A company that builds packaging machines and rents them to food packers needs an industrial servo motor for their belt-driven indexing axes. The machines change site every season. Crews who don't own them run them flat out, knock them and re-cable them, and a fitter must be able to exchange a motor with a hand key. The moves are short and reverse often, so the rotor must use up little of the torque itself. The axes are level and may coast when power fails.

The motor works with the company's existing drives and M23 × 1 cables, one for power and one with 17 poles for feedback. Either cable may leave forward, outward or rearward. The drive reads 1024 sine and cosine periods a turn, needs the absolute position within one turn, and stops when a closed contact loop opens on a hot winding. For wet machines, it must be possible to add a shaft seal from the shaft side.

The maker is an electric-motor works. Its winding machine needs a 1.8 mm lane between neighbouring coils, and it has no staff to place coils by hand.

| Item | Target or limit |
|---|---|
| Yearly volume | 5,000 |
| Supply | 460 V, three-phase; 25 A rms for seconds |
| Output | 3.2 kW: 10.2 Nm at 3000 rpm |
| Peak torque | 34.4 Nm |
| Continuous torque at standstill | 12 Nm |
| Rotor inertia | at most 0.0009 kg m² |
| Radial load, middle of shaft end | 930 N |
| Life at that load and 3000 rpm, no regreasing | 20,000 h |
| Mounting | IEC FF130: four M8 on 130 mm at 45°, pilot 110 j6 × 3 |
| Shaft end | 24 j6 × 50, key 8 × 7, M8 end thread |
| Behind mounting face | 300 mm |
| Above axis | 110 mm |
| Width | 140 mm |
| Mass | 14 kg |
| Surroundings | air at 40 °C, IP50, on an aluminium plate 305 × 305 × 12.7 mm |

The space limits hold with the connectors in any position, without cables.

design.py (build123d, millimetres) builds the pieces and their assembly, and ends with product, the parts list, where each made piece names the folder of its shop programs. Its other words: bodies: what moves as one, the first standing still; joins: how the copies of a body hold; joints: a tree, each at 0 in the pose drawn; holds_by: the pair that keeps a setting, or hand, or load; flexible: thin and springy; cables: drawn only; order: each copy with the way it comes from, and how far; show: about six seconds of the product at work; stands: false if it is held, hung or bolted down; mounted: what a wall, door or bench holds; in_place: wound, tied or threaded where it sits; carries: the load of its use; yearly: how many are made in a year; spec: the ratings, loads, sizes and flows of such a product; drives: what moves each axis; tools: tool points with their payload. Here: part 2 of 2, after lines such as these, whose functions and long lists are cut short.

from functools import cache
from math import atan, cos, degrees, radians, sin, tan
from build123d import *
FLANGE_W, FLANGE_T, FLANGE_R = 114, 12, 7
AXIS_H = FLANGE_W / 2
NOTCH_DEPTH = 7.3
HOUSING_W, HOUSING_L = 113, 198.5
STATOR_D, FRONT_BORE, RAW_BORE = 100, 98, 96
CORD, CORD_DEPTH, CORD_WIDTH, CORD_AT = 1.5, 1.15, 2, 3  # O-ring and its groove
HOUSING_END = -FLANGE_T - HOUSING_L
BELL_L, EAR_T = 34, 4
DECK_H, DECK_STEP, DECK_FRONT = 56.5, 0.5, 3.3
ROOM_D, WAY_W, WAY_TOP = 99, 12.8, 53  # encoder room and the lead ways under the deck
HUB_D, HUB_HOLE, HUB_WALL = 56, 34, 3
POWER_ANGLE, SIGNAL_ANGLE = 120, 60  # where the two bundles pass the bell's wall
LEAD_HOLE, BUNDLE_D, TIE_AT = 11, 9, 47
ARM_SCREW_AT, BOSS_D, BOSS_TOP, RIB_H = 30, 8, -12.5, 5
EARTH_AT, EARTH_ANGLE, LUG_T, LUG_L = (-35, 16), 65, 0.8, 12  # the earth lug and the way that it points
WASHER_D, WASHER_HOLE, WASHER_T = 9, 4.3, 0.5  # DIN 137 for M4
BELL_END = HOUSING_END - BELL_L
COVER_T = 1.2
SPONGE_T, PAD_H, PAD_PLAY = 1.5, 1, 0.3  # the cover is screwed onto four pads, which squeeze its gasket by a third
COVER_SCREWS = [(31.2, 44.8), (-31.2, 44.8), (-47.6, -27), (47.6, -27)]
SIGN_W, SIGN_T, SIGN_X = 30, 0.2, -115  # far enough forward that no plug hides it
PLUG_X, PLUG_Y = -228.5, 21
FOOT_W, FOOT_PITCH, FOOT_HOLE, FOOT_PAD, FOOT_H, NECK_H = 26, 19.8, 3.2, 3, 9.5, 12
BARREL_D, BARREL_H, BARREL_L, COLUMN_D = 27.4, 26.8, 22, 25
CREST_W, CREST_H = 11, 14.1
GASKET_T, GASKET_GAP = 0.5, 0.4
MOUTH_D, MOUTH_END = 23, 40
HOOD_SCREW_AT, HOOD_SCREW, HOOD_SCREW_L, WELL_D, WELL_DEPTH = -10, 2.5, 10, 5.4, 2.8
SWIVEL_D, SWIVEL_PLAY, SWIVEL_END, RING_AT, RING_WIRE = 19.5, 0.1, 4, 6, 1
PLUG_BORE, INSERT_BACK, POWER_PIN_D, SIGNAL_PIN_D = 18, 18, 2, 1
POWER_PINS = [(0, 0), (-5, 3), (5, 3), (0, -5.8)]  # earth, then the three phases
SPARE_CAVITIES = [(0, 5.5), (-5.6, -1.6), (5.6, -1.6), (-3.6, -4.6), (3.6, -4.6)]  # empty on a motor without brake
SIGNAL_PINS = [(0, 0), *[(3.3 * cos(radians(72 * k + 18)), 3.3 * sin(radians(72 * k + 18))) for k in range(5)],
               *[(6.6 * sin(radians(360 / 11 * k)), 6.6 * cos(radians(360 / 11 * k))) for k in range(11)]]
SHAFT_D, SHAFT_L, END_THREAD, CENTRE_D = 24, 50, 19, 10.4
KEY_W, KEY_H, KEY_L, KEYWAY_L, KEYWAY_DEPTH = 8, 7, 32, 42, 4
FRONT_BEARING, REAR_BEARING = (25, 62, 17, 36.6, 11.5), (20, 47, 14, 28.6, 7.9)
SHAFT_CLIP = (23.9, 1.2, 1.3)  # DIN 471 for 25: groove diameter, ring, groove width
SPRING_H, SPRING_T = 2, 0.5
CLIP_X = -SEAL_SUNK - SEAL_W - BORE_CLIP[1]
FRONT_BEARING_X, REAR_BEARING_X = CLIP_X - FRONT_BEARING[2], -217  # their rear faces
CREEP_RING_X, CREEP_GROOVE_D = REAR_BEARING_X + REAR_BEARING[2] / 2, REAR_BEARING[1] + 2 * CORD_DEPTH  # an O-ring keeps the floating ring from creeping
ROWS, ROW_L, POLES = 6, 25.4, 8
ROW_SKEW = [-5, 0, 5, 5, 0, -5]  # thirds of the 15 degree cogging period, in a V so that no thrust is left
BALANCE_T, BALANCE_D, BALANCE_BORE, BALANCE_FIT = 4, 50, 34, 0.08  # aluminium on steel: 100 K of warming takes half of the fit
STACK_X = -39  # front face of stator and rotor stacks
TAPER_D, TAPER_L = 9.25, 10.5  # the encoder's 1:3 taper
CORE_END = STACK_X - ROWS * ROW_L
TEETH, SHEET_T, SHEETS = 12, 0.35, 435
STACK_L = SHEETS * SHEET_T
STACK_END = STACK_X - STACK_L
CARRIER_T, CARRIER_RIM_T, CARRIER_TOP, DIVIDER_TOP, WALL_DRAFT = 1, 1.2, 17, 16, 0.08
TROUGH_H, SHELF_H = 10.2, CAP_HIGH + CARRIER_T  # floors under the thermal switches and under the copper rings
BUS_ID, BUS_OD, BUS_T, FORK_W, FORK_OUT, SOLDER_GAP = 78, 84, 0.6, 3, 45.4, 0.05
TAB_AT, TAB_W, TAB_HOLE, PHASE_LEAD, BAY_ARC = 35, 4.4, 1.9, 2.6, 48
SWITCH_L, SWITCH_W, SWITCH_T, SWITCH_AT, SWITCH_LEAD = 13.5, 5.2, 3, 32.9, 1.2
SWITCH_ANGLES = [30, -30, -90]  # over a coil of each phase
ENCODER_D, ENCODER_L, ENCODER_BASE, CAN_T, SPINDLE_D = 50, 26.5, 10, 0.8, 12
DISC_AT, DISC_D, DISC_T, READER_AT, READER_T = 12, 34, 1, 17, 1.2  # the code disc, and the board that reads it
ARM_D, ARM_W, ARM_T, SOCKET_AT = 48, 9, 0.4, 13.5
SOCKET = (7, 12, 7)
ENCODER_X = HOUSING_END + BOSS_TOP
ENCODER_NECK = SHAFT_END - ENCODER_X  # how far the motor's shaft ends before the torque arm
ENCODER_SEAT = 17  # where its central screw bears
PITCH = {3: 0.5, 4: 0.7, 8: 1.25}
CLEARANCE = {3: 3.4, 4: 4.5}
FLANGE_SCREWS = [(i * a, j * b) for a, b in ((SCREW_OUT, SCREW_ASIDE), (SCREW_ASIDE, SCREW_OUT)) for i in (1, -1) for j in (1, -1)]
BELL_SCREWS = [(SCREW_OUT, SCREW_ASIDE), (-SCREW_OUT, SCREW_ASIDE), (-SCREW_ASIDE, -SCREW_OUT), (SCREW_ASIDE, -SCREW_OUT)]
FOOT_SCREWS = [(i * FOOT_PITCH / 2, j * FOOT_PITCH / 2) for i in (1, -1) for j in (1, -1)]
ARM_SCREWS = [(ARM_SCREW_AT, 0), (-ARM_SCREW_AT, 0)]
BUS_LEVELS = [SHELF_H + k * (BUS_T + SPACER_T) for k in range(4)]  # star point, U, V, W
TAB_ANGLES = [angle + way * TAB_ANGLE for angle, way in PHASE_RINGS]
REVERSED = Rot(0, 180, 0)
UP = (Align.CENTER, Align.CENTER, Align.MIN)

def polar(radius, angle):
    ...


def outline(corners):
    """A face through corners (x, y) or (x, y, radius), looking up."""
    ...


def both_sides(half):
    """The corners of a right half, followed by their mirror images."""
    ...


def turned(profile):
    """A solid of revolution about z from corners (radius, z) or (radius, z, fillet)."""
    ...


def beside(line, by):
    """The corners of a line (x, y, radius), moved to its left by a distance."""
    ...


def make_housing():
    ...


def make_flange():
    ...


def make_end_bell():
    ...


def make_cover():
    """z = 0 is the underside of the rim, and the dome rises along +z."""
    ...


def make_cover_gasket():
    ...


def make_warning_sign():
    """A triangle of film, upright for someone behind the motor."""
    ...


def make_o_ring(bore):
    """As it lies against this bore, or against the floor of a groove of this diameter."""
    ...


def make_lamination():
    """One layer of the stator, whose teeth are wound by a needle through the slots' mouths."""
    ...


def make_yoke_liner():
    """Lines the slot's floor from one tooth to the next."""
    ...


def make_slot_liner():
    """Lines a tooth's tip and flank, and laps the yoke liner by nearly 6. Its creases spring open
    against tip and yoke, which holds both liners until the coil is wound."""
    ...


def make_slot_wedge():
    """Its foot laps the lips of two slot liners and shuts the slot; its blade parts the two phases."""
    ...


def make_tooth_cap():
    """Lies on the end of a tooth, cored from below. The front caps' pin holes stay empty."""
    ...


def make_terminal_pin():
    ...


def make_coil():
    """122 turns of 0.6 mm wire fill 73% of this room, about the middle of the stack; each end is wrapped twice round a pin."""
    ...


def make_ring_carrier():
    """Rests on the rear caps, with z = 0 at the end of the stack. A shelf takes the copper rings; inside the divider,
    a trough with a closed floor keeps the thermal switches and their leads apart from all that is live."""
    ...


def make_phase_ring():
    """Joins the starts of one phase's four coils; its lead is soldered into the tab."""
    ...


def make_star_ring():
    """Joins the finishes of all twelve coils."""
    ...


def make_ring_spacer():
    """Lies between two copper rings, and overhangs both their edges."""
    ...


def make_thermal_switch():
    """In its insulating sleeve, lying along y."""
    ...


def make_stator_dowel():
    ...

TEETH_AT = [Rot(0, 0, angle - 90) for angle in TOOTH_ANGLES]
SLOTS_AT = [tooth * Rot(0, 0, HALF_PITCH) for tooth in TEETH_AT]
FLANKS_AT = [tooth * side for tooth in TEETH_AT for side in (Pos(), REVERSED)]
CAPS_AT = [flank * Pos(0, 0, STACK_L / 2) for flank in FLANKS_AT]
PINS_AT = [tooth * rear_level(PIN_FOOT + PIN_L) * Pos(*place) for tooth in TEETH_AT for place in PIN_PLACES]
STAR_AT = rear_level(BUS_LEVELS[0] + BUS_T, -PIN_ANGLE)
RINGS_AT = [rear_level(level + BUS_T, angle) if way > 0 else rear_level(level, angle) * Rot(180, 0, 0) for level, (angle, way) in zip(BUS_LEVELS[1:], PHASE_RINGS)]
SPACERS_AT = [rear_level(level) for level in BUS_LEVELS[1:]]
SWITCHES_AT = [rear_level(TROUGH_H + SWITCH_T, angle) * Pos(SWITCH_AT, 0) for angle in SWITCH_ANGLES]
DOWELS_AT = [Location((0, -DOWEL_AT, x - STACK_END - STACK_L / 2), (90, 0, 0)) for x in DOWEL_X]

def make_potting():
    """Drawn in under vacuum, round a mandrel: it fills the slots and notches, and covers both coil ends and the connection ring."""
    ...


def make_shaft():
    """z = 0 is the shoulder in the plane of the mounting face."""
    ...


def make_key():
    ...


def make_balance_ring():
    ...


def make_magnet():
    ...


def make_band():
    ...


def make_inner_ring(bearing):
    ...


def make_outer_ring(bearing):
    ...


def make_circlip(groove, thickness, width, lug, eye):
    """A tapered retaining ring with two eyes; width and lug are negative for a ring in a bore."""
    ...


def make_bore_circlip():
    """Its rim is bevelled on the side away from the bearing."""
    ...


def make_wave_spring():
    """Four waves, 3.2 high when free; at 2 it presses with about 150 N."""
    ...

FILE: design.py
# ---------------------------------------------------------------- encoder: +z points to the rear


def make_encoder_body():
    """Base with the ball bearings' boss, and the can over disc and board."""
    r, bore, boss = ENCODER_D / 2, SPINDLE_D / 2 + 0.1, HUB_HOLE / 2 - 2
    base = [(bore, ARM_T), (boss, ARM_T), (boss, 2), (r - 0.5, 2), (r - 0.5, ENCODER_BASE - 2), (r, ENCODER_BASE - 2)]
    can = [(r, ENCODER_L, 2), (2 * bore, ENCODER_L), (bore, ENCODER_L - 4), (bore, ENCODER_L - 4 - CAN_T), (2 * bore + 0.3, ENCODER_L - CAN_T), (r - CAN_T, ENCODER_L - CAN_T, 2 - CAN_T)]
    with BuildPart() as part:
        add(turned([*base, *can, (r - CAN_T, ENCODER_BASE), (bore, ENCODER_BASE)]))
        with Locations(Location((*polar(r - 2, 180 - SIGNAL_ANGLE), SOCKET_AT), -SIGNAL_ANGLE)):
            Box(*SOCKET, mode=Mode.SUBTRACT)
    return part.part


def make_encoder_shaft():
    """Taper, spindle with the disc's collar, and the counterbore of the central screw."""
    r, bore, head = SPINDLE_D / 2, 2.15, 3.8
    tip, root, end = 0.5 - ENCODER_NECK - TAPER_L, 1.5 - ENCODER_NECK, ENCODER_SEAT + 4
    return turned([(bore, tip), (TAPER_D / 2 - (TAPER_L - 0.5) / 6, tip), (TAPER_D / 2 + 1.5 / 6, root), (r, root), (r, DISC_AT - 1), (r + 2, DISC_AT - 1), (r + 2, DISC_AT),
                   (r, DISC_AT), (r, end), (head, end), (head, ENCODER_SEAT), (bore, ENCODER_SEAT)])


def make_code_disc():
    with BuildPart() as part:
        with BuildSketch(Plane.XY.offset(DISC_AT)):
            Circle(DISC_D / 2)
            Circle(SPINDLE_D / 2, mode=Mode.SUBTRACT)
        extrude(amount=DISC_T)
    return part.part


def make_encoder_board():
    """With the optical chip over the code tracks."""
    with BuildPart() as part:
        with BuildSketch(Plane.XY.offset(READER_AT)):
            Circle(ENCODER_D / 2 - CAN_T)
            Circle(SPINDLE_D / 2 + 1, mode=Mode.SUBTRACT)
        extrude(amount=READER_T)
        with Locations((0, 2.5 - DISC_D / 2, DISC_AT + DISC_T + 0.5)):
            Box(8, 6, READER_AT - DISC_AT - DISC_T - 0.5, align=UP)
        with Locations((0, 0, READER_AT + READER_T)), PolarLocations(DISC_D / 2 - 1, 5):
            Box(7, 7, 1.4, align=UP)
    return part.part


def make_encoder_socket():
    """Eight poles, keyed; its mouth looks along +x."""
    with BuildPart() as part:
        Box(*SOCKET)
        with Locations((1.5, 0, 0)):
            Box(4, 10, 4, mode=Mode.SUBTRACT)
            with Locations((0, 0, 2)):
                Box(4, 2, 1.6, mode=Mode.SUBTRACT)
    return part.part


def make_encoder_plug():
    with BuildPart() as part:
        with Locations((1.5, 0, 0)):
            Box(4, 10, 4)
            with Locations((0, 0, 2)):
                Box(4, 1.8, 1.4)
        with Locations((5.5, 0, 0)):
            Box(4, 11, 6)
    return part.part


def make_torque_arm():
    """A spring plate, stiff about the axis and soft along it."""
    with BuildPart() as part:
        with BuildSketch():
            Circle(ARM_D / 2)
            SlotCenterToCenter(2 * ARM_SCREW_AT, ARM_W)
            Circle(SPINDLE_D / 2 + 1, mode=Mode.SUBTRACT)
            for angle in (-75, 105):
                SlotArc(CenterArc((0, 0), ARM_D / 2 - 5.5, angle, 150, mode=Mode.PRIVATE), 3, mode=Mode.SUBTRACT)
            with Locations(ARM_SCREWS):
                Circle(CLEARANCE[3] / 2, mode=Mode.SUBTRACT)
        extrude(amount=ARM_T)
    return part.part


# ---------------------------------------------------------------- connectors: z is the swivel axis, the mouth looks along +x


def make_connector_foot():
    bore, low, high = SWIVEL_D / 2, RING_AT - RING_WIRE / 2, RING_AT + RING_WIRE / 2
    with BuildPart() as part:
        with BuildSketch():
            RectangleRounded(FOOT_W, FOOT_W, 2)
        extrude(amount=NECK_H)
        add(turned([(0, 0), (19, 0), (19, FOOT_PAD), (16, FOOT_PAD + 0.6), (13.8, FOOT_H), (12.2, FOOT_H), (12.2, NECK_H), (0, NECK_H)]), mode=Mode.INTERSECT)
        with Locations(FOOT_SCREWS):
            Cylinder(FOOT_HOLE / 2, 2 * NECK_H, mode=Mode.SUBTRACT)
        with Locations([(x, y, FOOT_PAD) for x, y in FOOT_SCREWS]):
            Cone(3.5, 2.9, NECK_H, align=UP, mode=Mode.SUBTRACT)
        # bore with the groove that holds the elbow
        add(turned([(0, 0), (bore, 0), (bore, low), (bore + 0.45, low), (bore + 0.45, high), (bore, high), (bore, NECK_H - 0.8), (bore + 0.65, NECK_H), (0, NECK_H)]), mode=Mode.SUBTRACT)
    return part.part


def make_swivel_ring():
    """The wire ring that the foot's lead-in closes wholly into the elbow's groove, and that then springs into the foot's."""
    with BuildPart() as part:
        with BuildSketch(Plane.XZ):
            with Locations(((SWIVEL_D - SWIVEL_PLAY) / 2, RING_AT)):
                Circle(RING_WIRE / 2 - 0.02)
        revolve(axis=Axis.Z, revolution_arc=340)
    return part.part


def make_connector_gasket():
    with BuildPart() as part:
        with BuildSketch():
            RectangleRounded(FOOT_W, FOOT_W, 2)
            Circle(PLUG_BORE / 2, mode=Mode.SUBTRACT)
            with Locations(FOOT_SCREWS):
                Circle(FOOT_HOLE / 2, mode=Mode.SUBTRACT)
        extrude(amount=GASKET_T)
    return part.part


WELL_FLOOR = BARREL_H + CREST_H - WELL_DEPTH
NOSE = Plane((0, 0, BARREL_H), x_dir=(0, 1, 0), z_dir=(1, 0, 0))  # looks along the barrel
SEAM = [(-16, BARREL_H + 11.5, 0), (-9.5, BARREL_H + 5, 0), (-5.5, BARREL_H + 5, 0), (14.5, BARREL_H - 15, 0)]  # between elbow and hood: x, z


def crested(diameter):
    """The round section of barrel and back, with a flat crest along +y."""
    with BuildSketch() as sketch:
        Circle(diameter / 2)
        add(outline(both_sides([(10.6, 7.6, 0), (8.6, 11, 0), (CREST_W / 2, CREST_H, 2)])))
    return sketch.sketch


def hood_side(gap):
    """All that lies on the hood's side of the stepped seam."""
    with BuildPart() as part:
        with BuildSketch(Plane.XZ):
            add(outline([*beside(SEAM, gap), (30, BARREL_H - 15), (30, BARREL_H + 20), (-16, BARREL_H + 20)]))
        extrude(amount=BARREL_D, both=True)
    return part.part


def lead_passage():
    """The bores through column and barrel, eased inside the bend, and the seat of the mouth."""
    with BuildPart() as part:
        Cylinder(PLUG_BORE / 2 - 1.5, BARREL_H + 7, align=UP)
        with Locations((2, 0, NECK_H + 2)):
            Cylinder(LEAD_HOLE / 2, 14, align=UP, rotation=(0, 45, 0))
        with BuildSketch(NOSE):
            Circle(PLUG_BORE / 2 + 0.5)
        extrude(amount=BARREL_L)
        with BuildSketch(NOSE.offset(BARREL_L)):
            Circle(MOUTH_D / 2)
        extrude(amount=-6)
    return part.part


def make_connector_elbow():
    """A column that turns in the foot, with a faceted back and the root of the barrel."""
    r, pivot, low, high = COLUMN_D / 2, (SWIVEL_D - SWIVEL_PLAY) / 2, RING_AT - RING_WIRE / 2, RING_AT + RING_WIRE / 2
    shoulder = NECK_H + SWIVEL_PLAY / 2
    with BuildPart() as part:
        with BuildSketch():
            add(crested(BARREL_D - 0.3), rotation=90)
        extrude(amount=BARREL_H + CREST_H)
        split(bisect_by=Plane((-CREST_H, 0, NECK_H + 1), z_dir=(-0.7, 0, 1)), keep=Keep.TOP)
        with BuildSketch(NOSE.offset(-2)):
            Circle(BARREL_D / 2)
        extrude(amount=BARREL_L)
        add(turned([(0, SWIVEL_END), (pivot - 0.5, SWIVEL_END), (pivot, SWIVEL_END + 0.5), (pivot, low), (pivot - RING_WIRE, low), (pivot - RING_WIRE, high), (pivot, high),
                    (pivot, shoulder), (r - 0.4, shoulder), (r, NECK_H + 0.6), (r, BARREL_H - 1), (0, BARREL_H - 1)]))
        add([hood_side(0), lead_passage()], mode=Mode.SUBTRACT)
        with Locations((HOOD_SCREW_AT, 0, WELL_FLOOR - HOOD_SCREW_L - 1)):
            Cylinder(HOOD_SCREW / 2, HOOD_SCREW_L, align=UP, mode=Mode.SUBTRACT)
    return part.part


def make_connector_hood():
    """The barrel, with grip ribs, spanner flats, the well of its screw, and the notch that a plug's nut is lined up with."""
    top, r = BARREL_H + CREST_H, BARREL_D / 2
    with BuildPart() as part:
        with BuildSketch(NOSE.offset(BARREL_L)):
            add(crested(BARREL_D))
        extrude(amount=-2 * BARREL_L)
        with BuildSketch():
            add(crested(BARREL_D + 0.2), rotation=90)
            with Locations((BARREL_L - 3, 0)):
                Rectangle(2 * BARREL_L, 2 * BARREL_L)
        extrude(amount=top + 1, mode=Mode.INTERSECT)
        add(hood_side(0.3), mode=Mode.INTERSECT)
        split(bisect_by=Plane((-CREST_H, 0, top - 0.2), z_dir=(0.025, 0, 1)), keep=Keep.BOTTOM)
        with BuildSketch(NOSE.offset(-5)):
            with Locations([polar(r + lift, 90 + side * angle) for angle, lift in ((34, 1.1), (48, 0.8), (62, 0.8)) for side in (1, -1)]):
                Circle(1.15)
        extrude(amount=BARREL_L + 3, mode=Mode.SUBTRACT)
        with Locations([(11, side * (r + 0.1), BARREL_H) for side in (1, -1)]):
            Box(6, 2, 12, mode=Mode.SUBTRACT)
        with Locations((HOOD_SCREW_AT, 0, WELL_FLOOR)):
            Cylinder(WELL_D / 2, WELL_DEPTH, align=UP, mode=Mode.SUBTRACT)
            Cylinder(HOOD_SCREW / 2 + 0.1, 2 * HOOD_SCREW_L, mode=Mode.SUBTRACT)
        with BuildSketch(Plane.XY.offset(top)):
            with Locations((BARREL_L - 4, 0)):
                RegularPolygon(2.5, 3)
        extrude(amount=-1.2, mode=Mode.SUBTRACT)
        add(lead_passage(), mode=Mode.SUBTRACT)
    return part.part


def make_connector_mouth(turns):
    """The bright nose along z: collar, M23 x 1 thread, and the flats that a quick-lock nut slides over."""
    r, start = MOUTH_D / 2, BARREL_L + 4.5
    crests = [corner for k in range(turns) for corner in ((r - 0.55, start + k), (r, start + k + 0.35), (r, start + k + 0.6))]
    with BuildPart() as part:
        add(turned([(PLUG_BORE / 2 + 0.5, BARREL_L - 6), (r, BARREL_L - 6), (r, BARREL_L + 1.2), (r - 0.6, BARREL_L + 1.2), (r - 0.6, BARREL_L + 2.4), (r + 0.2, BARREL_L + 2.4), (r + 0.2, BARREL_L + 3.6),
                    (r - 0.55, BARREL_L + 3.6), *crests, (r - 0.55, start + turns), (r - 0.55, MOUTH_END - 0.3), (r - 0.85, MOUTH_END), (PLUG_BORE / 2 + 0.5, MOUTH_END)]))
        with Locations((0, 0, start)), PolarLocations(r + 0.4, 6):
            Box(2, 6, MOUTH_END - start, align=UP, mode=Mode.SUBTRACT)
    return part.part


def make_insert(pins, size, shroud, spare=()):
    """The insulator in the mouth, along z, with a shroud round the pins."""
    r = PLUG_BORE / 2 + 0.5
    with BuildPart() as part:
        add(turned([(0, INSERT_BACK), (r, INSERT_BACK), (r, shroud), (r - 1, shroud), (r - 1, MOUTH_END - 9), (0, MOUTH_END - 9)]))
        with Locations((0, r - 1, MOUTH_END - 9)):
            Box(1.6, 1.6, shroud - MOUTH_END + 9, align=UP)
        with BuildSketch():
            with Locations(pins):
                Circle(size / 2)
            for place in spare:
                with Locations(place):
                    Circle(SIGNAL_PIN_D / 2)
        extrude(amount=MOUTH_END, mode=Mode.SUBTRACT)
    return part.part


def make_pin(size, tip):
    with BuildPart() as part:
        with Locations((0, 0, INSERT_BACK - 2)):
            Cylinder(size / 2, tip - INSERT_BACK + 2, align=UP)
        fillet(part.edges().sort_by(Axis.Z)[-1], 0.4 * size)
    return part.part


# ---------------------------------------------------------------- fasteners


def shank(size, length):
    return [(0, -length), (0.38 * size, -length), (size / 2, 0.12 * size - length), (size / 2, 0)]


def make_socket_screw(size, length, button=False):
    """ISO 4762, or ISO 7380 with a button head."""
    head, key = {2.5: (4.5, 2), 3: (5.5, 2.5), 4: (7, 3)}[size]
    crown = [(2.85, 0), (2.85, 0.4), (2.3, 1.3, 1.5), (1.3, 1.65), (0, 1.65)] if button else [(head / 2, 0), (head / 2, 0.9 * size), (head / 2 - 0.1 * size, size), (0, size)]
    with BuildPart() as part:
        add(turned([*shank(size, length), *crown]))
        with BuildSketch(Plane.XY.offset(crown[-1][1])):
            RegularPolygon((2 if button else key) / 2, 6, major_radius=False)
        extrude(amount=-0.55 * crown[-1][1], mode=Mode.SUBTRACT)
    return part.part


def make_pan_screw(length):
    """JIS B 1111 M4 with a cross recess."""
    with BuildPart() as part:
        add(turned([*shank(4, length), (3.5, 0), (3.5, 2.1, 1.2), (1.8, 2.6), (0, 2.6)]))
        with BuildSketch(Plane.XY.offset(2.6)):
            Rectangle(4.2, 1)
            Rectangle(1, 4.2)
        extrude(amount=-1.8, mode=Mode.SUBTRACT)
    return part.part


def make_lead_grommet():
    """Lines the hole in the deck; z = 0 is the underside of its collar."""
    r, bore, lip = LEAD_HOLE / 2, BUNDLE_D / 2, WAY_TOP - DECK_H - 1.6
    return turned([(bore, 1, 0.5), (r + 1.5, 1), (r + 1.5, 0), (r, 0), (r, lip), (r + 0.45, lip), (r - 0.3, lip - 1.4), (bore, lip - 1.4, 0.3)])


def make_cable_tie():
    with BuildPart() as part:
        with BuildSketch():
            Circle(BUNDLE_D / 2 + 0.8)
            with Locations((-BUNDLE_D / 2 - 2, 0)):
                RectangleRounded(4, 4.4, 0.5)
            Circle(BUNDLE_D / 2 - 0.1, mode=Mode.SUBTRACT)
        extrude(amount=2.5)
    return part.part


def make_earth_lug():
    """DIN 46234 ring terminal, M4, with its crimp barrel along +y."""
    with BuildPart() as part:
        with BuildSketch():
            Circle(4)
            with Locations((0, LUG_L / 2)):
                Rectangle(3.6, LUG_L - 2)
            Circle(2.15, mode=Mode.SUBTRACT)
        extrude(amount=LUG_T)
        with BuildSketch(Plane.XZ.offset(-LUG_L)):
            with Locations((0, 2)):
                Circle(1.15 + LUG_T)
                Circle(1.15, mode=Mode.SUBTRACT)
        extrude(amount=5)
    return part.part


def make_spring_washer():
    """Pressed flat under the earth screw."""
    with BuildPart() as part:
        with BuildSketch():
            Circle(WASHER_D / 2)
            Circle(WASHER_HOLE / 2, mode=Mode.SUBTRACT)
        extrude(amount=WASHER_T)
    return part.part


# ---------------------------------------------------------------- assembly


def station(x, turn=0):
    """A place on the motor's axis, looking toward the shaft's tip."""
    return Location(Plane((x, 0, AXIS_H), x_dir=(0, 1, 0), z_dir=(1, 0, 0))) * Rot(0, 0, turn)


DECK_Z = AXIS_H + DECK_H + GASKET_GAP
STACK_MID = STACK_X - STACK_L / 2
COVER_X = BELL_END - PAD_H

if __name__ == "__main__":
    lamination, cap, magnet, balance_ring = make_lamination(), make_tooth_cap(), make_magnet(), make_balance_ring()
    foot, elbow, hood, foot_gasket = make_connector_foot(), make_connector_elbow(), make_connector_hood(), make_connector_gasket()
    frame_screw, arm_screw, hood_screw = make_socket_screw(4, 16), make_socket_screw(3, 6), make_socket_screw(HOOD_SCREW, HOOD_SCREW_L)
    foot_screw, cover_screw, grommet, tie = make_socket_screw(3, 8, button=True), make_pan_screw(10), make_lead_grommet(), make_cable_tie()
    swivel_ring, power_pin, signal_pin = make_swivel_ring(), make_pin(POWER_PIN_D, MOUTH_END), make_pin(SIGNAL_PIN_D, MOUTH_END - 3)
    stator = station(STACK_MID)
    power, feedback = Location((PLUG_X, -PLUG_Y, DECK_Z)), Location((PLUG_X, PLUG_Y, DECK_Z))
    nose = Location(NOSE)
    encoder = station(ENCODER_X) * REVERSED
    socket = encoder * Rot(0, 0, 180 - SIGNAL_ANGLE) * Pos(ENCODER_D / 2 - 2, 0, SOCKET_AT)
    earth = station(ENCODER_X) * Pos(*EARTH_AT) * Rot(0, 0, EARTH_ANGLE - 90) * REVERSED
    assembly = Compound(children=[
        station(HOUSING_END) * make_housing(),  # Housing-1
        station(0) * make_flange(),  # Flange-1
        station(HOUSING_END) * make_end_bell(),  # End bell-1
        station(COVER_X) * REVERSED * make_cover(),  # Cover-1
        station(BELL_END) * REVERSED * make_cover_gasket(),  # Cover gasket-1
        station(-FLANGE_T - CORD_AT) * make_o_ring(FRONT_BORE),  # Front O-ring-1
        station(HOUSING_END + CORD_AT) * make_o_ring(STATOR_D),  # Rear O-ring-1
        *[station(-NOTCH_DEPTH) * Pos(*p) * frame_screw for p in FLANGE_SCREWS],  # Flange screw
        *[station(HOUSING_END - EAR_T) * Pos(*p) * REVERSED * frame_screw for p in BELL_SCREWS],  # Bell screw
        *[station(COVER_X - COVER_T) * Pos(*p) * REVERSED * cover_screw for p in COVER_SCREWS],  # Cover screw
        Location((SIGN_X, 0, AXIS_H + HOUSING_W / 2)) * make_warning_sign(),  # Warning sign-1
        *[station(STACK_END + k * SHEET_T) * lamination for k in range(SHEETS)],  # Lamination
        *[stator * p * make_yoke_liner() for p in SLOTS_AT],  # Yoke liner
        *[stator * p * make_slot_liner() for p in FLANKS_AT],  # Slot liner
        *[stator * p * cap for p in CAPS_AT],  # Tooth cap
        *[stator * p * make_terminal_pin() for p in PINS_AT],  # Terminal pin
        *[stator * p * make_coil() for p in TEETH_AT],  # Coil
        *[stator * p * make_slot_wedge() for p in SLOTS_AT],  # Slot wedge
        station(STACK_END) * make_ring_carrier(),  # Ring carrier-1
        stator * STAR_AT * make_star_ring(),  # Star ring-1
        *[stator * p * make_ring_spacer() for p in SPACERS_AT],  # Ring spacer
        *[stator * p * make_phase_ring() for p in RINGS_AT],  # Phase ring
        *[stator * p * make_thermal_switch() for p in SWITCHES_AT],  # Thermal switch
        *[stator * p * make_stator_dowel() for p in DOWELS_AT],  # Stator dowel
        stator * make_potting(),  # Potting-1
        station(0) * make_shaft(),  # Shaft-1
        station(SHAFT_L - KEY_L) * Pos(0, SHAFT_D / 2 - KEYWAY_DEPTH) * make_key(),  # Key-1
        *[station(x) * balance_ring for x in (STACK_X, CORE_END - BALANCE_T)],  # Balance ring
        *[station(STACK_X - (row + 1) * ROW_L + 0.05, 360 / POLES * k + ROW_SKEW[row]) * magnet for row in range(ROWS) for k in range(POLES)],  # Magnet
        station(CORE_END) * make_band(),  # Band-1
        station(FRONT_BEARING_X) * make_inner_ring(FRONT_BEARING),  # Front inner ring-1
        station(FRONT_BEARING_X) * make_outer_ring(FRONT_BEARING),  # Front outer ring-1
        station(REAR_BEARING_X) * make_inner_ring(REAR_BEARING),  # Rear inner ring-1
        station(REAR_BEARING_X) * make_outer_ring(REAR_BEARING),  # Rear outer ring-1
        station(CLIP_X) * make_circlip(*SHAFT_CLIP[:2], 3, 4.4, 2),  # Shaft circlip-1
        station(CLIP_X) * make_bore_circlip(),  # Bore circlip-1
        station(CREEP_RING_X) * make_o_ring(CREEP_GROOVE_D),  # Bearing O-ring-1
        station(REAR_BEARING_X - SPRING_H) * make_wave_spring(),  # Wave spring-1
        encoder * make_encoder_body(),  # Encoder body-1
        encoder * make_encoder_shaft(),  # Encoder shaft-1
        encoder * make_code_disc(),  # Code disc-1
        encoder * make_encoder_board(),  # Encoder board-1
        encoder * make_torque_arm(),  # Torque arm-1
        socket * make_encoder_socket(),  # Encoder socket-1
        socket * make_encoder_plug(),  # Encoder plug-1
        encoder * Pos(0, 0, ENCODER_SEAT) * make_socket_screw(4, 40),  # Encoder screw-1
        *[encoder * Pos(*p, ARM_T) * arm_screw for p in ARM_SCREWS],  # Arm screw
        earth * make_earth_lug(),  # Earth lug-1
        earth * Pos(0, 0, LUG_T) * make_spring_washer(),  # Earth washer-1
        earth * Pos(0, 0, LUG_T + WASHER_T) * make_socket_screw(4, 8),  # Earth screw-1
        *[c * Pos(0, 0, -GASKET_GAP) * grommet for c in (power, feedback)],  # Lead grommet
        *[c * Pos(0, 0, AXIS_H + TIE_AT - DECK_Z) * tie for c in (power, feedback)],  # Cable tie
        *[c * Pos(0, 0, -GASKET_GAP) * foot_gasket for c in (power, feedback)],  # Connector gasket
        power * foot,  # Power foot-1
        power * elbow,  # Power elbow-1
        power * swivel_ring,  # Power ring-1
        power * hood,  # Power hood-1
        power * Pos(HOOD_SCREW_AT, 0, WELL_FLOOR) * hood_screw,  # Power screw-1
        power * nose * make_connector_mouth(9),  # Power mouth-1
        power * nose * make_insert(POWER_PINS, POWER_PIN_D, MOUTH_END + 0.6, SPARE_CAVITIES),  # Power insert-1
        *[power * nose * Pos(*p) * power_pin for p in POWER_PINS],  # Power pin
        feedback * foot,  # Feedback foot-1
        feedback * elbow,  # Feedback elbow-1
        feedback * swivel_ring,  # Feedback ring-1
        feedback * hood,  # Feedback hood-1
        feedback * Pos(HOOD_SCREW_AT, 0, WELL_FLOOR) * hood_screw,  # Feedback screw-1
        feedback * nose * make_connector_mouth(13),  # Feedback mouth-1
        feedback * nose * make_insert(SIGNAL_PINS, SIGNAL_PIN_D, MOUTH_END - 4),  # Feedback insert-1
        *[feedback * nose * Pos(*p) * signal_pin for p in SIGNAL_PINS],  # Feedback pin
        *[c * Pos(*p, FOOT_PAD) * foot_screw for c in (power, feedback) for p in FOOT_SCREWS],  # Connector screw
    ])


def copies(name, count):
    return [f"{name}-{k + 1}" for k in range(count)]


def put(names, way, travel):
    return {"put": names if isinstance(names, list) else [names], "from": way, "travel": travel}


FRONT, REAR, ABOVE = [1, 0, 0], [-1, 0, 0], [0, 0, 1]
STACK, WEDGES, COILS = copies("Lamination", SHEETS), copies("Slot wedge", TEETH), copies("Coil", TEETH)
YOKE_LINERS, LINERS = copies("Yoke liner", TEETH), copies("Slot liner", 2 * TEETH)
CAPS, PINS, MAGNETS = copies("Tooth cap", 2 * TEETH), copies("Terminal pin", 2 * TEETH), copies("Magnet", ROWS * POLES)
RINGS, SPACERS, SWITCHES, DOWELS = copies("Phase ring", 3), copies("Ring spacer", 3), copies("Thermal switch", 3), copies("Stator dowel", 2)
POWER_ELBOW, FEEDBACK_ELBOW = ([f"{kind} elbow-1", f"{kind} ring-1"] for kind in ("Power", "Feedback"))
POWER_HOOD, FEEDBACK_HOOD = ([f"{kind} hood-1", f"{kind} mouth-1", f"{kind} insert-1", *copies(f"{kind} pin", len(pins))] for kind, pins in (("Power", POWER_PINS), ("Feedback", SIGNAL_PINS)))
ENCODER_PARTS = ["Encoder body-1", "Encoder board-1", "Encoder socket-1", "Torque arm-1", "Encoder shaft-1", "Code disc-1"]


def inside(x, place):
    """A point at x with its place (across, up) from the motor's axis."""
    return [x, place[0], AXIS_H + place[1]]


def into_connector(head, side, lane, pin):
    """Up through the deck and the foot, round the elbow, and into the crimp of a contact."""
    x, y = PLUG_X + lane[0], side * PLUG_Y + lane[1]
    return [["frame", [x, y, AXIS_H + TIE_AT], ABOVE], ["frame", [x, y, DECK_Z], ABOVE], [head, [x, y, DECK_Z + 9], ABOVE],
            [head, [PLUG_X + INSERT_BACK - 2, side * PLUG_Y + pin[0], DECK_Z + BARREL_H + pin[1]], FRONT]]


def from_stator(x, place):
    """From the stator through the resin and the window in the bell's wall."""
    return [["frame", inside(x, place), REAR], ["frame", inside(HOUSING_END - EAR_T, place), REAR]]


def in_trough(angle, height, radius=SWITCH_AT, way=1):
    """A point of a switch's lead in the carrier's trough, running round the axis."""
    return ["frame", inside(STACK_END - height, polar(radius, angle)), [0, *polar(way, angle + 90)]]


def switch_lead(points, radius, side, pin):
    """Along the trough, out through the window, and into a contact of the feedback receptacle."""
    return {"d": SWITCH_LEAD, "finish": "white plastic",
            "through": [*points, *from_stator(STACK_END - CARRIER_TOP - 1, polar(radius, SIGNAL_ANGLE)), *into_connector("feedback head", 1, (2.5, side), SIGNAL_PINS[pin])]}


SWITCH_ARC = degrees(atan(SWITCH_L / 2 / SWITCH_AT))  # from a switch's middle to its end
LINK_H, RETURN_H = TROUGH_H + SWITCH_T - SWITCH_LEAD / 2, TROUGH_H + SWITCH_T + SWITCH_LEAD / 2 + 0.1
POWER_PLUG = "M23 power receptacle, angled, swivelling, with loose foot and two-part head, 9 positions, 630 V 30 A"
FEEDBACK_PLUG = "M23 feedback receptacle, angled, swivelling, with loose foot and two-part head, 17 poles, 125 V 7 A"

BIG_BEARING = "deep-groove ball bearing 6305-2RS C3, 25 x 62 x 17, FKM seals, greased for life with PFPE grease for 200 C"
SMALL_BEARING = "deep-groove ball bearing 6204-2RZ C3, 20 x 47 x 14, non-contact FKM seals, greased for life with PFPE grease for 200 C"
ENCODER = "sine/cosine encoder, 1024 periods, single-turn absolute, RS-485, 9 V 0.08 A, taper shaft 1:3"
BLACK, BLACK_SCREW = "#17171b paint", "blackened steel"

product = {
    "name": "AC servo motor, 460 V, 3.2 kW, 130 mm bolt circle",
    "yearly": 5000,
    "pieces": {
        "Housing": {"folder": "housing", "material": "aluminium 6063-T6", "finish": BLACK},
        "Flange": {"folder": "flange", "material": "aluminium A380", "finish": BLACK},
        "End bell": {"folder": "end_bell", "material": "aluminium A380", "finish": BLACK},
        "Cover": {"folder": "cover", "material": "steel DC01", "finish": BLACK},
        "Cover gasket": {"folder": "cover_gasket", "material": "foam", "finish": "black rubber"},  # closed-cell silicone sponge
        "Lamination": {"folder": "lamination", "material": "electrical steel M270-35A", "finish": "steel"},
        "Slot liner": {"folder": "slot_liner", "material": "card", "finish": "#efe6c8 plastic"},  # aramid paper, class 180
        "Yoke liner": {"folder": "yoke_liner", "material": "card", "finish": "#efe6c8 plastic"},  # aramid paper, class 180
        "Tooth cap": {"folder": "tooth_cap", "material": "PPS-GF40", "finish": "#d9cfae plastic"},
        "Slot wedge": {"folder": "slot_wedge", "material": "PPSU", "finish": "#c98a2e plastic"},
        "Ring carrier": {"folder": "ring_carrier", "material": "PPS-GF40", "finish": "#d9cfae plastic"},
        "Phase ring": {"folder": "phase_ring", "material": "copper", "finish": "tin"},
        "Star ring": {"folder": "star_ring", "material": "copper", "finish": "tin"},
        "Ring spacer": {"folder": "ring_spacer", "material": "card", "finish": "#efe6c8 plastic"},  # aramid paper, class 180
        "Shaft": {"folder": "shaft", "material": "steel C45", "finish": "polished steel"},
        "Balance ring": {"folder": "balance_ring", "material": "aluminium 6061-T6", "finish": "aluminium"},
        "Coil": {"bought": "enamelled copper wire 0.6 mm, class 200, 43 m: winding of 122 turns", "material": "copper", "finish": "copper", "grams": 111},
        "Potting": {"bought": "heat-conducting epoxy potting resin, class 180", "material": "epoxy resin", "finish": "#4a3526 plastic", "grams": 245},
        "Thermal switch": {"bought": "bimetal thermal switch, normally closed, 155 C, 2.5 A, in an aramid sleeve, with PTFE leads: reinforced insulation for 600 V windings",
                           "finish": "white plastic", "grams": 0.6},
        "Terminal pin": {"bought": "terminal pin 1 x 11, knurled, tinned", "material": "brass", "finish": "tin", "grams": 0.07},
        "Stator dowel": {"bought": "ISO2338 4x8"},
        "Magnet": {"bought": "NdFeB arc magnet N45UH, R25.5 x R22 x 25.3", "material": "NdFeB", "finish": "nickel", "grams": 10.4},
        "Band": {"bought": "aramid cord (roving) wet with epoxy resin", "material": "aramid", "finish": "#c9b866 plastic", "grams": 10},
        "Key": {"bought": "parallel key DIN 6885 B 8x7x32", "material": "steel", "finish": "steel", "grams": 14},
        "Front inner ring": {"bought": BIG_BEARING, "material": "bearing steel", "finish": "steel", "grams": 62},
        "Front outer ring": {"bought": BIG_BEARING, "material": "bearing steel", "finish": "steel", "grams": 170},
        "Rear inner ring": {"bought": SMALL_BEARING, "material": "bearing steel", "finish": "steel", "grams": 33},
        "Rear outer ring": {"bought": SMALL_BEARING, "material": "bearing steel", "finish": "steel", "grams": 77},
        "Shaft circlip": {"bought": "circlip DIN 471 25x1.2", "material": "spring steel", "finish": BLACK_SCREW, "flexible": True, "grams": 1.9},
        "Bore circlip": {"bought": "bevelled circlip for a 62 bore, 2 thick, 15 degrees", "material": "spring steel", "finish": BLACK_SCREW, "flexible": True, "grams": 12},
        "Wave spring": {"bought": "wave spring washer for a 47 mm bearing, 3.2 free, 150 N at 2", "material": "spring steel", "finish": BLACK_SCREW, "flexible": True, "grams": 1.7},
        "Front O-ring": {"bought": "ORING 95x1.5", "material": "rubber FKM", "finish": "black rubber"},
        "Rear O-ring": {"bought": "ORING 97x1.5", "material": "rubber FKM", "finish": "black rubber"},
        "Bearing O-ring": {"bought": "ORING 47x1.5", "material": "rubber FKM", "finish": "black rubber"},
        "Encoder body": {"bought": ENCODER, "finish": "nickel", "grams": 95},
        "Encoder shaft": {"bought": ENCODER, "finish": "steel", "grams": 21},
        "Code disc": {"bought": ENCODER, "material": "glass", "finish": "clear", "grams": 2},
        "Encoder board": {"bought": ENCODER, "finish": "green plastic", "grams": 7},
        "Encoder socket": {"bought": ENCODER, "finish": "blue plastic", "grams": 1},
        "Torque arm": {"bought": ENCODER, "finish": "stainless steel", "grams": 5},
        "Encoder plug": {"bought": "keyed crimp plug, 8 poles, 2 mm pitch", "finish": "blue plastic", "grams": 1},
        "Earth lug": {"bought": "ring terminal DIN 46234 4-2.5, tinned", "material": "copper", "finish": "tin", "grams": 0.7},
        "Lead grommet": {"bought": "push-in grommet for an 11 mm hole, bore 9", "material": "silicone", "finish": "black rubber", "grams": 0.3},
        "Cable tie": {"bought": "cable tie 2.5 x 100, heat-stabilised", "material": "PA6", "finish": "white plastic", "flexible": True, "grams": 0.1},
        "Connector gasket": {"bought": "flange gasket for an M23 receptacle, 26 x 26", "material": "rubber FKM", "finish": "black rubber", "grams": 0.4},
        **{f"{kind} {part}": {"bought": unit, "material": material, "finish": finish, "grams": grams}
           for kind, unit, insulator, pin in (("Power", POWER_PLUG, "#d9501e plastic", 0.6), ("Feedback", FEEDBACK_PLUG, "grey plastic", 0.15))
           for part, material, finish, grams in (("foot", "zinc", BLACK, 19), ("elbow", "zinc", BLACK, 33), ("hood", "zinc", BLACK, 42), ("mouth", "brass", "nickel", 22),
                                                 ("insert", "PBT-GF30 V0", insulator, 5), ("pin", "brass", "gold", pin), ("screw", "steel", BLACK_SCREW, 0.6))},
        **{f"{kind} ring": {"bought": unit, "material": "spring steel", "finish": "steel", "flexible": True, "grams": 0.3} for kind, unit in (("Power", POWER_PLUG), ("Feedback", FEEDBACK_PLUG))},
        "Flange screw": {"bought": "ISO4762 M4x16", "finish": BLACK_SCREW},
        "Bell screw": {"bought": "ISO4762 M4x16", "finish": BLACK_SCREW},
        "Cover screw": {"bought": "pan head screw JIS B 1111 M4x10", "material": "steel", "finish": BLACK_SCREW, "grams": 1.5,
                        "threads": [{"male": True, "d": 4, "pitch": PITCH[4], "from": [0, 0, 0], "to": [0, 0, -10]}]},
        "Connector screw": {"bought": "ISO7380 M3x8", "finish": BLACK_SCREW},
        "Encoder screw": {"bought": "ISO4762 M4x40"},
        "Arm screw": {"bought": "ISO4762 M3x6"},
        "Earth washer": {"bought": "DIN137 M4"},
        "Earth screw": {"bought": "ISO4762 M4x8"},
        "Warning sign": {"bought": "hot-surface sign ISO 7010-W017, 30 mm, self-adhesive polyester film for 150 C", "finish": "#f9a800 plastic", "grams": 0.1},
    },
    "bodies": {
        "frame": ["Housing-1"],
        "rotor": ["Shaft-1", "Key-1", *copies("Balance ring", 2), *MAGNETS, "Band-1", "Front inner ring-1", "Rear inner ring-1",
                  "Shaft circlip-1", "Encoder shaft-1", "Code disc-1", "Encoder screw-1"],
        "power head": [*POWER_ELBOW, *POWER_HOOD, "Power screw-1"],
        "feedback head": [*FEEDBACK_ELBOW, *FEEDBACK_HOOD, "Feedback screw-1"],
    },
    "joins": [
        *[[a, b, "glue"] for a, b in zip(STACK, STACK[1:])],  # baking varnish
        [STACK[SHEETS // 2], "Housing-1", "press"],
        *[[dowel, "Housing-1", "press"] for dowel in DOWELS],  # the resin seals them
        *[["Potting-1", other, "glue"] for other in (*YOKE_LINERS, *LINERS, *WEDGES, *CAPS, *COILS, *SPACERS, *SWITCHES, "Ring carrier-1", "Housing-1")],
        *[[pin, CAPS[k // 2 * 2 + 1], "press"] for k, pin in enumerate(PINS)],
        # SnSb5, which melts at 235 C
        *[[pin, COILS[k // 2], "solder"] for k, pin in enumerate(PINS)],
        *[[pin, RINGS[k % 3], "solder"] for k, pin in enumerate(PINS[::2])],
        *[[pin, "Star ring-1", "solder"] for pin in PINS[1::2]],
        *[[part, "Shaft-1", "press"] for part in (*copies("Balance ring", 2), "Front inner ring-1", "Rear inner ring-1", "Key-1")],
        ["Front outer ring-1", "Flange-1", "glue"],  # retaining compound for 180 C, against creep
        *[[magnet, "Shaft-1", "glue"] for magnet in MAGNETS],
        *[["Band-1", magnet, "glue"] for magnet in MAGNETS],
        ["Shaft circlip-1", "Shaft-1", "snap"], ["Bore circlip-1", "Flange-1", "snap"],
        ["Encoder plug-1", "Encoder socket-1", "press"],  # its contacts and a small latch hold it
        ["Encoder screw-1", "Shaft-1", "glue"],  # thread locker; the taper carries the torque, both ways
        *[[screw, "End bell-1", "glue"] for screw in copies("Arm screw", 2)],  # thread locker
        *[[grommet, "End bell-1", "snap"] for grommet in copies("Lead grommet", 2)],
        ["Warning sign-1", "Housing-1", "glue"],  # its own adhesive
    ],
    "joints": [
        {"name": "shaft", "type": "hinge", "on": "frame", "moves": "rotor", "at": [0, 0, AXIS_H], "axis": FRONT},
        {"name": "power swivel", "type": "hinge", "on": "frame", "moves": "power head", "at": [PLUG_X, -PLUG_Y, DECK_Z], "axis": ABOVE, "range": [-180, 0],
         "holds_by": ["Power foot-1", "Power elbow-1"]},
        {"name": "feedback swivel", "type": "hinge", "on": "frame", "moves": "feedback head", "at": [PLUG_X, PLUG_Y, DECK_Z], "axis": ABOVE, "range": [0, 180],
         "holds_by": ["Feedback foot-1", "Feedback elbow-1"]},
    ],
    # 122 turns a phase on 1.65 mWb, with the magnets at 100 C, give 1.7 Nm an rms ampere: 14.1 Nm for good at stall, on 8.3 A, with 190 W lost
    # in the copper. At 3000 rpm iron and bearings take half of that heat, which leaves the rated 10.2 Nm, or 3.2 kW.
    "drives": [{"joint": "shaft", "by": ["Coil-1", "Magnet-1"], "rated": 10.2, "peak": 34.4, "speed": 18000, "brake": False}],
    "tools": [{"on": "Shaft-1", "at": [SHAFT_L / 2, 0, AXIS_H], "payload_kg": 95}],
    # Supply, from the servo drive in its own cabinet, which is fused, limits the current and takes the torque off at a stop:
    #   three phases, 460 V, 8.3 A rms, 25 A rms for seconds: power contacts A, B, C - three leads of 1.5 mm2 - phase rings - pins - coils - star ring
    #   earth: power contact D - lead of 1.5 mm2 - ring lug on a bare boss of the end bell; bare joint faces and screw seats
    #     carry it on to housing, flange, cover and connector shells
    #   encoder, 9 V 0.08 A: feedback contacts 11 and 12, with sine and cosine on 1 to 4 and data on 5 and 6 - eight-wire harness - keyed plug
    #   thermal switches, the drive's 24 V 10 mA input: feedback contact 13 - a switch on each phase, in series - contact 14
    "cables": [
        *[{"d": PHASE_LEAD, "finish": colour, "through": [*from_stator(STACK_END - level - BUS_T, polar(TAB_AT, angle)), *into_connector("power head", -1, lane, POWER_PINS[pin])]}
          for angle, level, colour, lane, pin in zip(TAB_ANGLES, BUS_LEVELS[1:], ("brown plastic", "black plastic", "blue plastic"), ((2.8, 0.6), (-1.6, 2.6), (-3, -0.6)), (3, 2, 1))],
        {"d": PHASE_LEAD, "finish": "#7fae2b plastic", "through": [
            ["frame", inside(ENCODER_X - 2, [a + b for a, b in zip(EARTH_AT, polar(LUG_L - 1, EARTH_ANGLE))]), [0, *polar(1, EARTH_ANGLE)]], *into_connector("power head", -1, (0.4, -2.8), POWER_PINS[0])]},
        {"d": 4, "finish": "grey plastic", "through": [  # eight wires in one sleeve; they fan out to their contacts
            ["frame", inside(ENCODER_X - SOCKET_AT, polar(ENCODER_D / 2 + 5.5, SIGNAL_ANGLE)), [0, *polar(1, SIGNAL_ANGLE)]], *into_connector("feedback head", 1, (-2, 0), SIGNAL_PINS[0])]},
        switch_lead([in_trough(SWITCH_ANGLES[0] + SWITCH_ARC, LINK_H, SWITCH_AT - 0.7)], SWITCH_AT - 0.7, -1, 12),
        *[{"d": SWITCH_LEAD, "finish": "white plastic", "through": [in_trough(a - SWITCH_ARC, LINK_H, SWITCH_AT - 0.7, -1), in_trough(b + SWITCH_ARC, LINK_H, SWITCH_AT - 0.7, -1)]}
          for a, b in zip(SWITCH_ANGLES, SWITCH_ANGLES[1:])],
        switch_lead([in_trough(SWITCH_ANGLES[2] + SWITCH_ARC, LINK_H, SWITCH_AT + 0.7), *[in_trough(a, RETURN_H, SWITCH_AT + 0.7) for a in range(-45, SIGNAL_ANGLE, 30)]], SWITCH_AT + 0.7, 1, 13),
    ],
    "order": [
        put("Housing-1", ABOVE, 10),
        {"group": "stator", "steps": [
            *[put(sheet, FRONT, 2) for sheet in STACK], put(YOKE_LINERS, REAR, 165), put(LINERS, REAR, 165),
            put(CAPS[::2], FRONT, 10), put(CAPS[1::2], REAR, 10), put(PINS, REAR, 10), {"put": COILS, "in_place": "wound"}, put(WEDGES, REAR, 180),
            put("Ring carrier-1", REAR, 10), put("Star ring-1", REAR, 10), *[put(part, REAR, 10) for pair in zip(SPACERS, RINGS) for part in pair], put(SWITCHES, REAR, 10)]},
        put("@stator", REAR, 195),  # a mandrel holds it with a notch under the dowels' holes
        put(DOWELS, [0, 0, -1], 15),
        {"put": ["Potting-1"], "in_place": "poured"},
        {"group": "flange", "steps": [put("Flange-1", FRONT, 10), put("Front O-ring-1", REAR, 20), put(["Front outer ring-1", "Front inner ring-1"], FRONT, 35), put("Bore circlip-1", FRONT, 20)]},
        put("@flange", FRONT, 25),
        put(copies("Flange screw", 8), FRONT, 25),
        {"group": "rotor", "steps": [
            put("Shaft-1", REAR, 10), put("Balance ring-1", FRONT, 95), put("Balance ring-2", REAR, 35),
            *[put(MAGNETS[k::2 * POLES], [0, *polar(1, 360 / POLES * k)], 15) for k in range(2 * POLES)],
            {"put": ["Band-1"], "in_place": "wound"}, put(["Rear inner ring-1", "Rear outer ring-1"], REAR, 25)]},
        put("@rotor", REAR, 265),  # magnetised and balanced, on a guide; a sleeve backs the front bearing's inner ring
        put("Shaft circlip-1", FRONT, 65),
        {"group": "bell", "steps": [put("End bell-1", REAR, 10), put(copies("Lead grommet", 2), ABOVE, 10), put("Rear O-ring-1", FRONT, 15), put("Wave spring-1", FRONT, 25),
                                    put("Bearing O-ring-1", FRONT, 15)]},
        put("@bell", REAR, 30),  # the stator's leads stand straight out, in line with the windows
        put(copies("Bell screw", 4), REAR, 50),
        put("Earth lug-1", REAR, 30),
        put("Earth washer-1", REAR, 30),
        put("Earth screw-1", REAR, 35),
        put(copies("Connector gasket", 2), ABOVE, 10),
        # The receptacles come in parts: the bare feet are screwed down with a straight driver, and the elbows snap into them
        put(["Power foot-1", "Feedback foot-1"], ABOVE, 20),
        put(copies("Connector screw", 8), ABOVE, 20),
        put(POWER_ELBOW, ABOVE, 20),
        put(FEEDBACK_ELBOW, ABOVE, 20),
        # The leads, with their contacts crimped on, go straight up through the open elbows and click into the keyed inserts;
        # their spare length goes back into the bell. For service, one screw opens each hood again
        put(POWER_HOOD, ABOVE, 30),
        put(FEEDBACK_HOOD, ABOVE, 30),
        put(["Power screw-1", "Feedback screw-1"], ABOVE, 15),
        put(ENCODER_PARTS, REAR, 40),  # turned to its zero while direct current holds the rotor
        put("Encoder screw-1", REAR, 55),
        put(copies("Arm screw", 2), REAR, 35),
        put("Encoder plug-1", [0, *polar(1, SIGNAL_ANGLE)], 6),
        {"put": copies("Cable tie", 2), "in_place": "tied"},
        put("Cover gasket-1", REAR, 10),
        put("Cover-1", REAR, 15),
        put(copies("Cover screw", 4), REAR, 15),
        put("Warning sign-1", ABOVE, 10),
        put("Key-1", ABOVE, 10),
    ],
    "show": [{"move": {"power swivel": -180, "feedback swivel": 180}, "seconds": 1}, {"move": {"power swivel": 0, "feedback swivel": 0}, "seconds": 1},
             {"move": {"shaft": 90}, "seconds": 0.5}, {"move": {"shaft": -180}, "seconds": 0.8}, {"move": {"shaft": 1440}, "seconds": 2.7, "steady": True}],
    "carries": [{"on": ["Shaft-1"], "newtons": 930}],
    "stands": False,
    "mounted": ["Flange-1"],
    "spec": {"size": [305, 114, 158], "grams": 11820, "mates": [["Flange-1", "PCD 130"], ["Shaft-1", "M8"]], "volts": 460, "watts": 3200, "ip": 50,
             "loads": [{"joint": "shaft", "newton_metres": 34.4}, {"on": "Shaft-1", "newtons": 930, "way": [0, 0, -1], "at": [SHAFT_L / 2, 0, AXIS_H]}]},
}
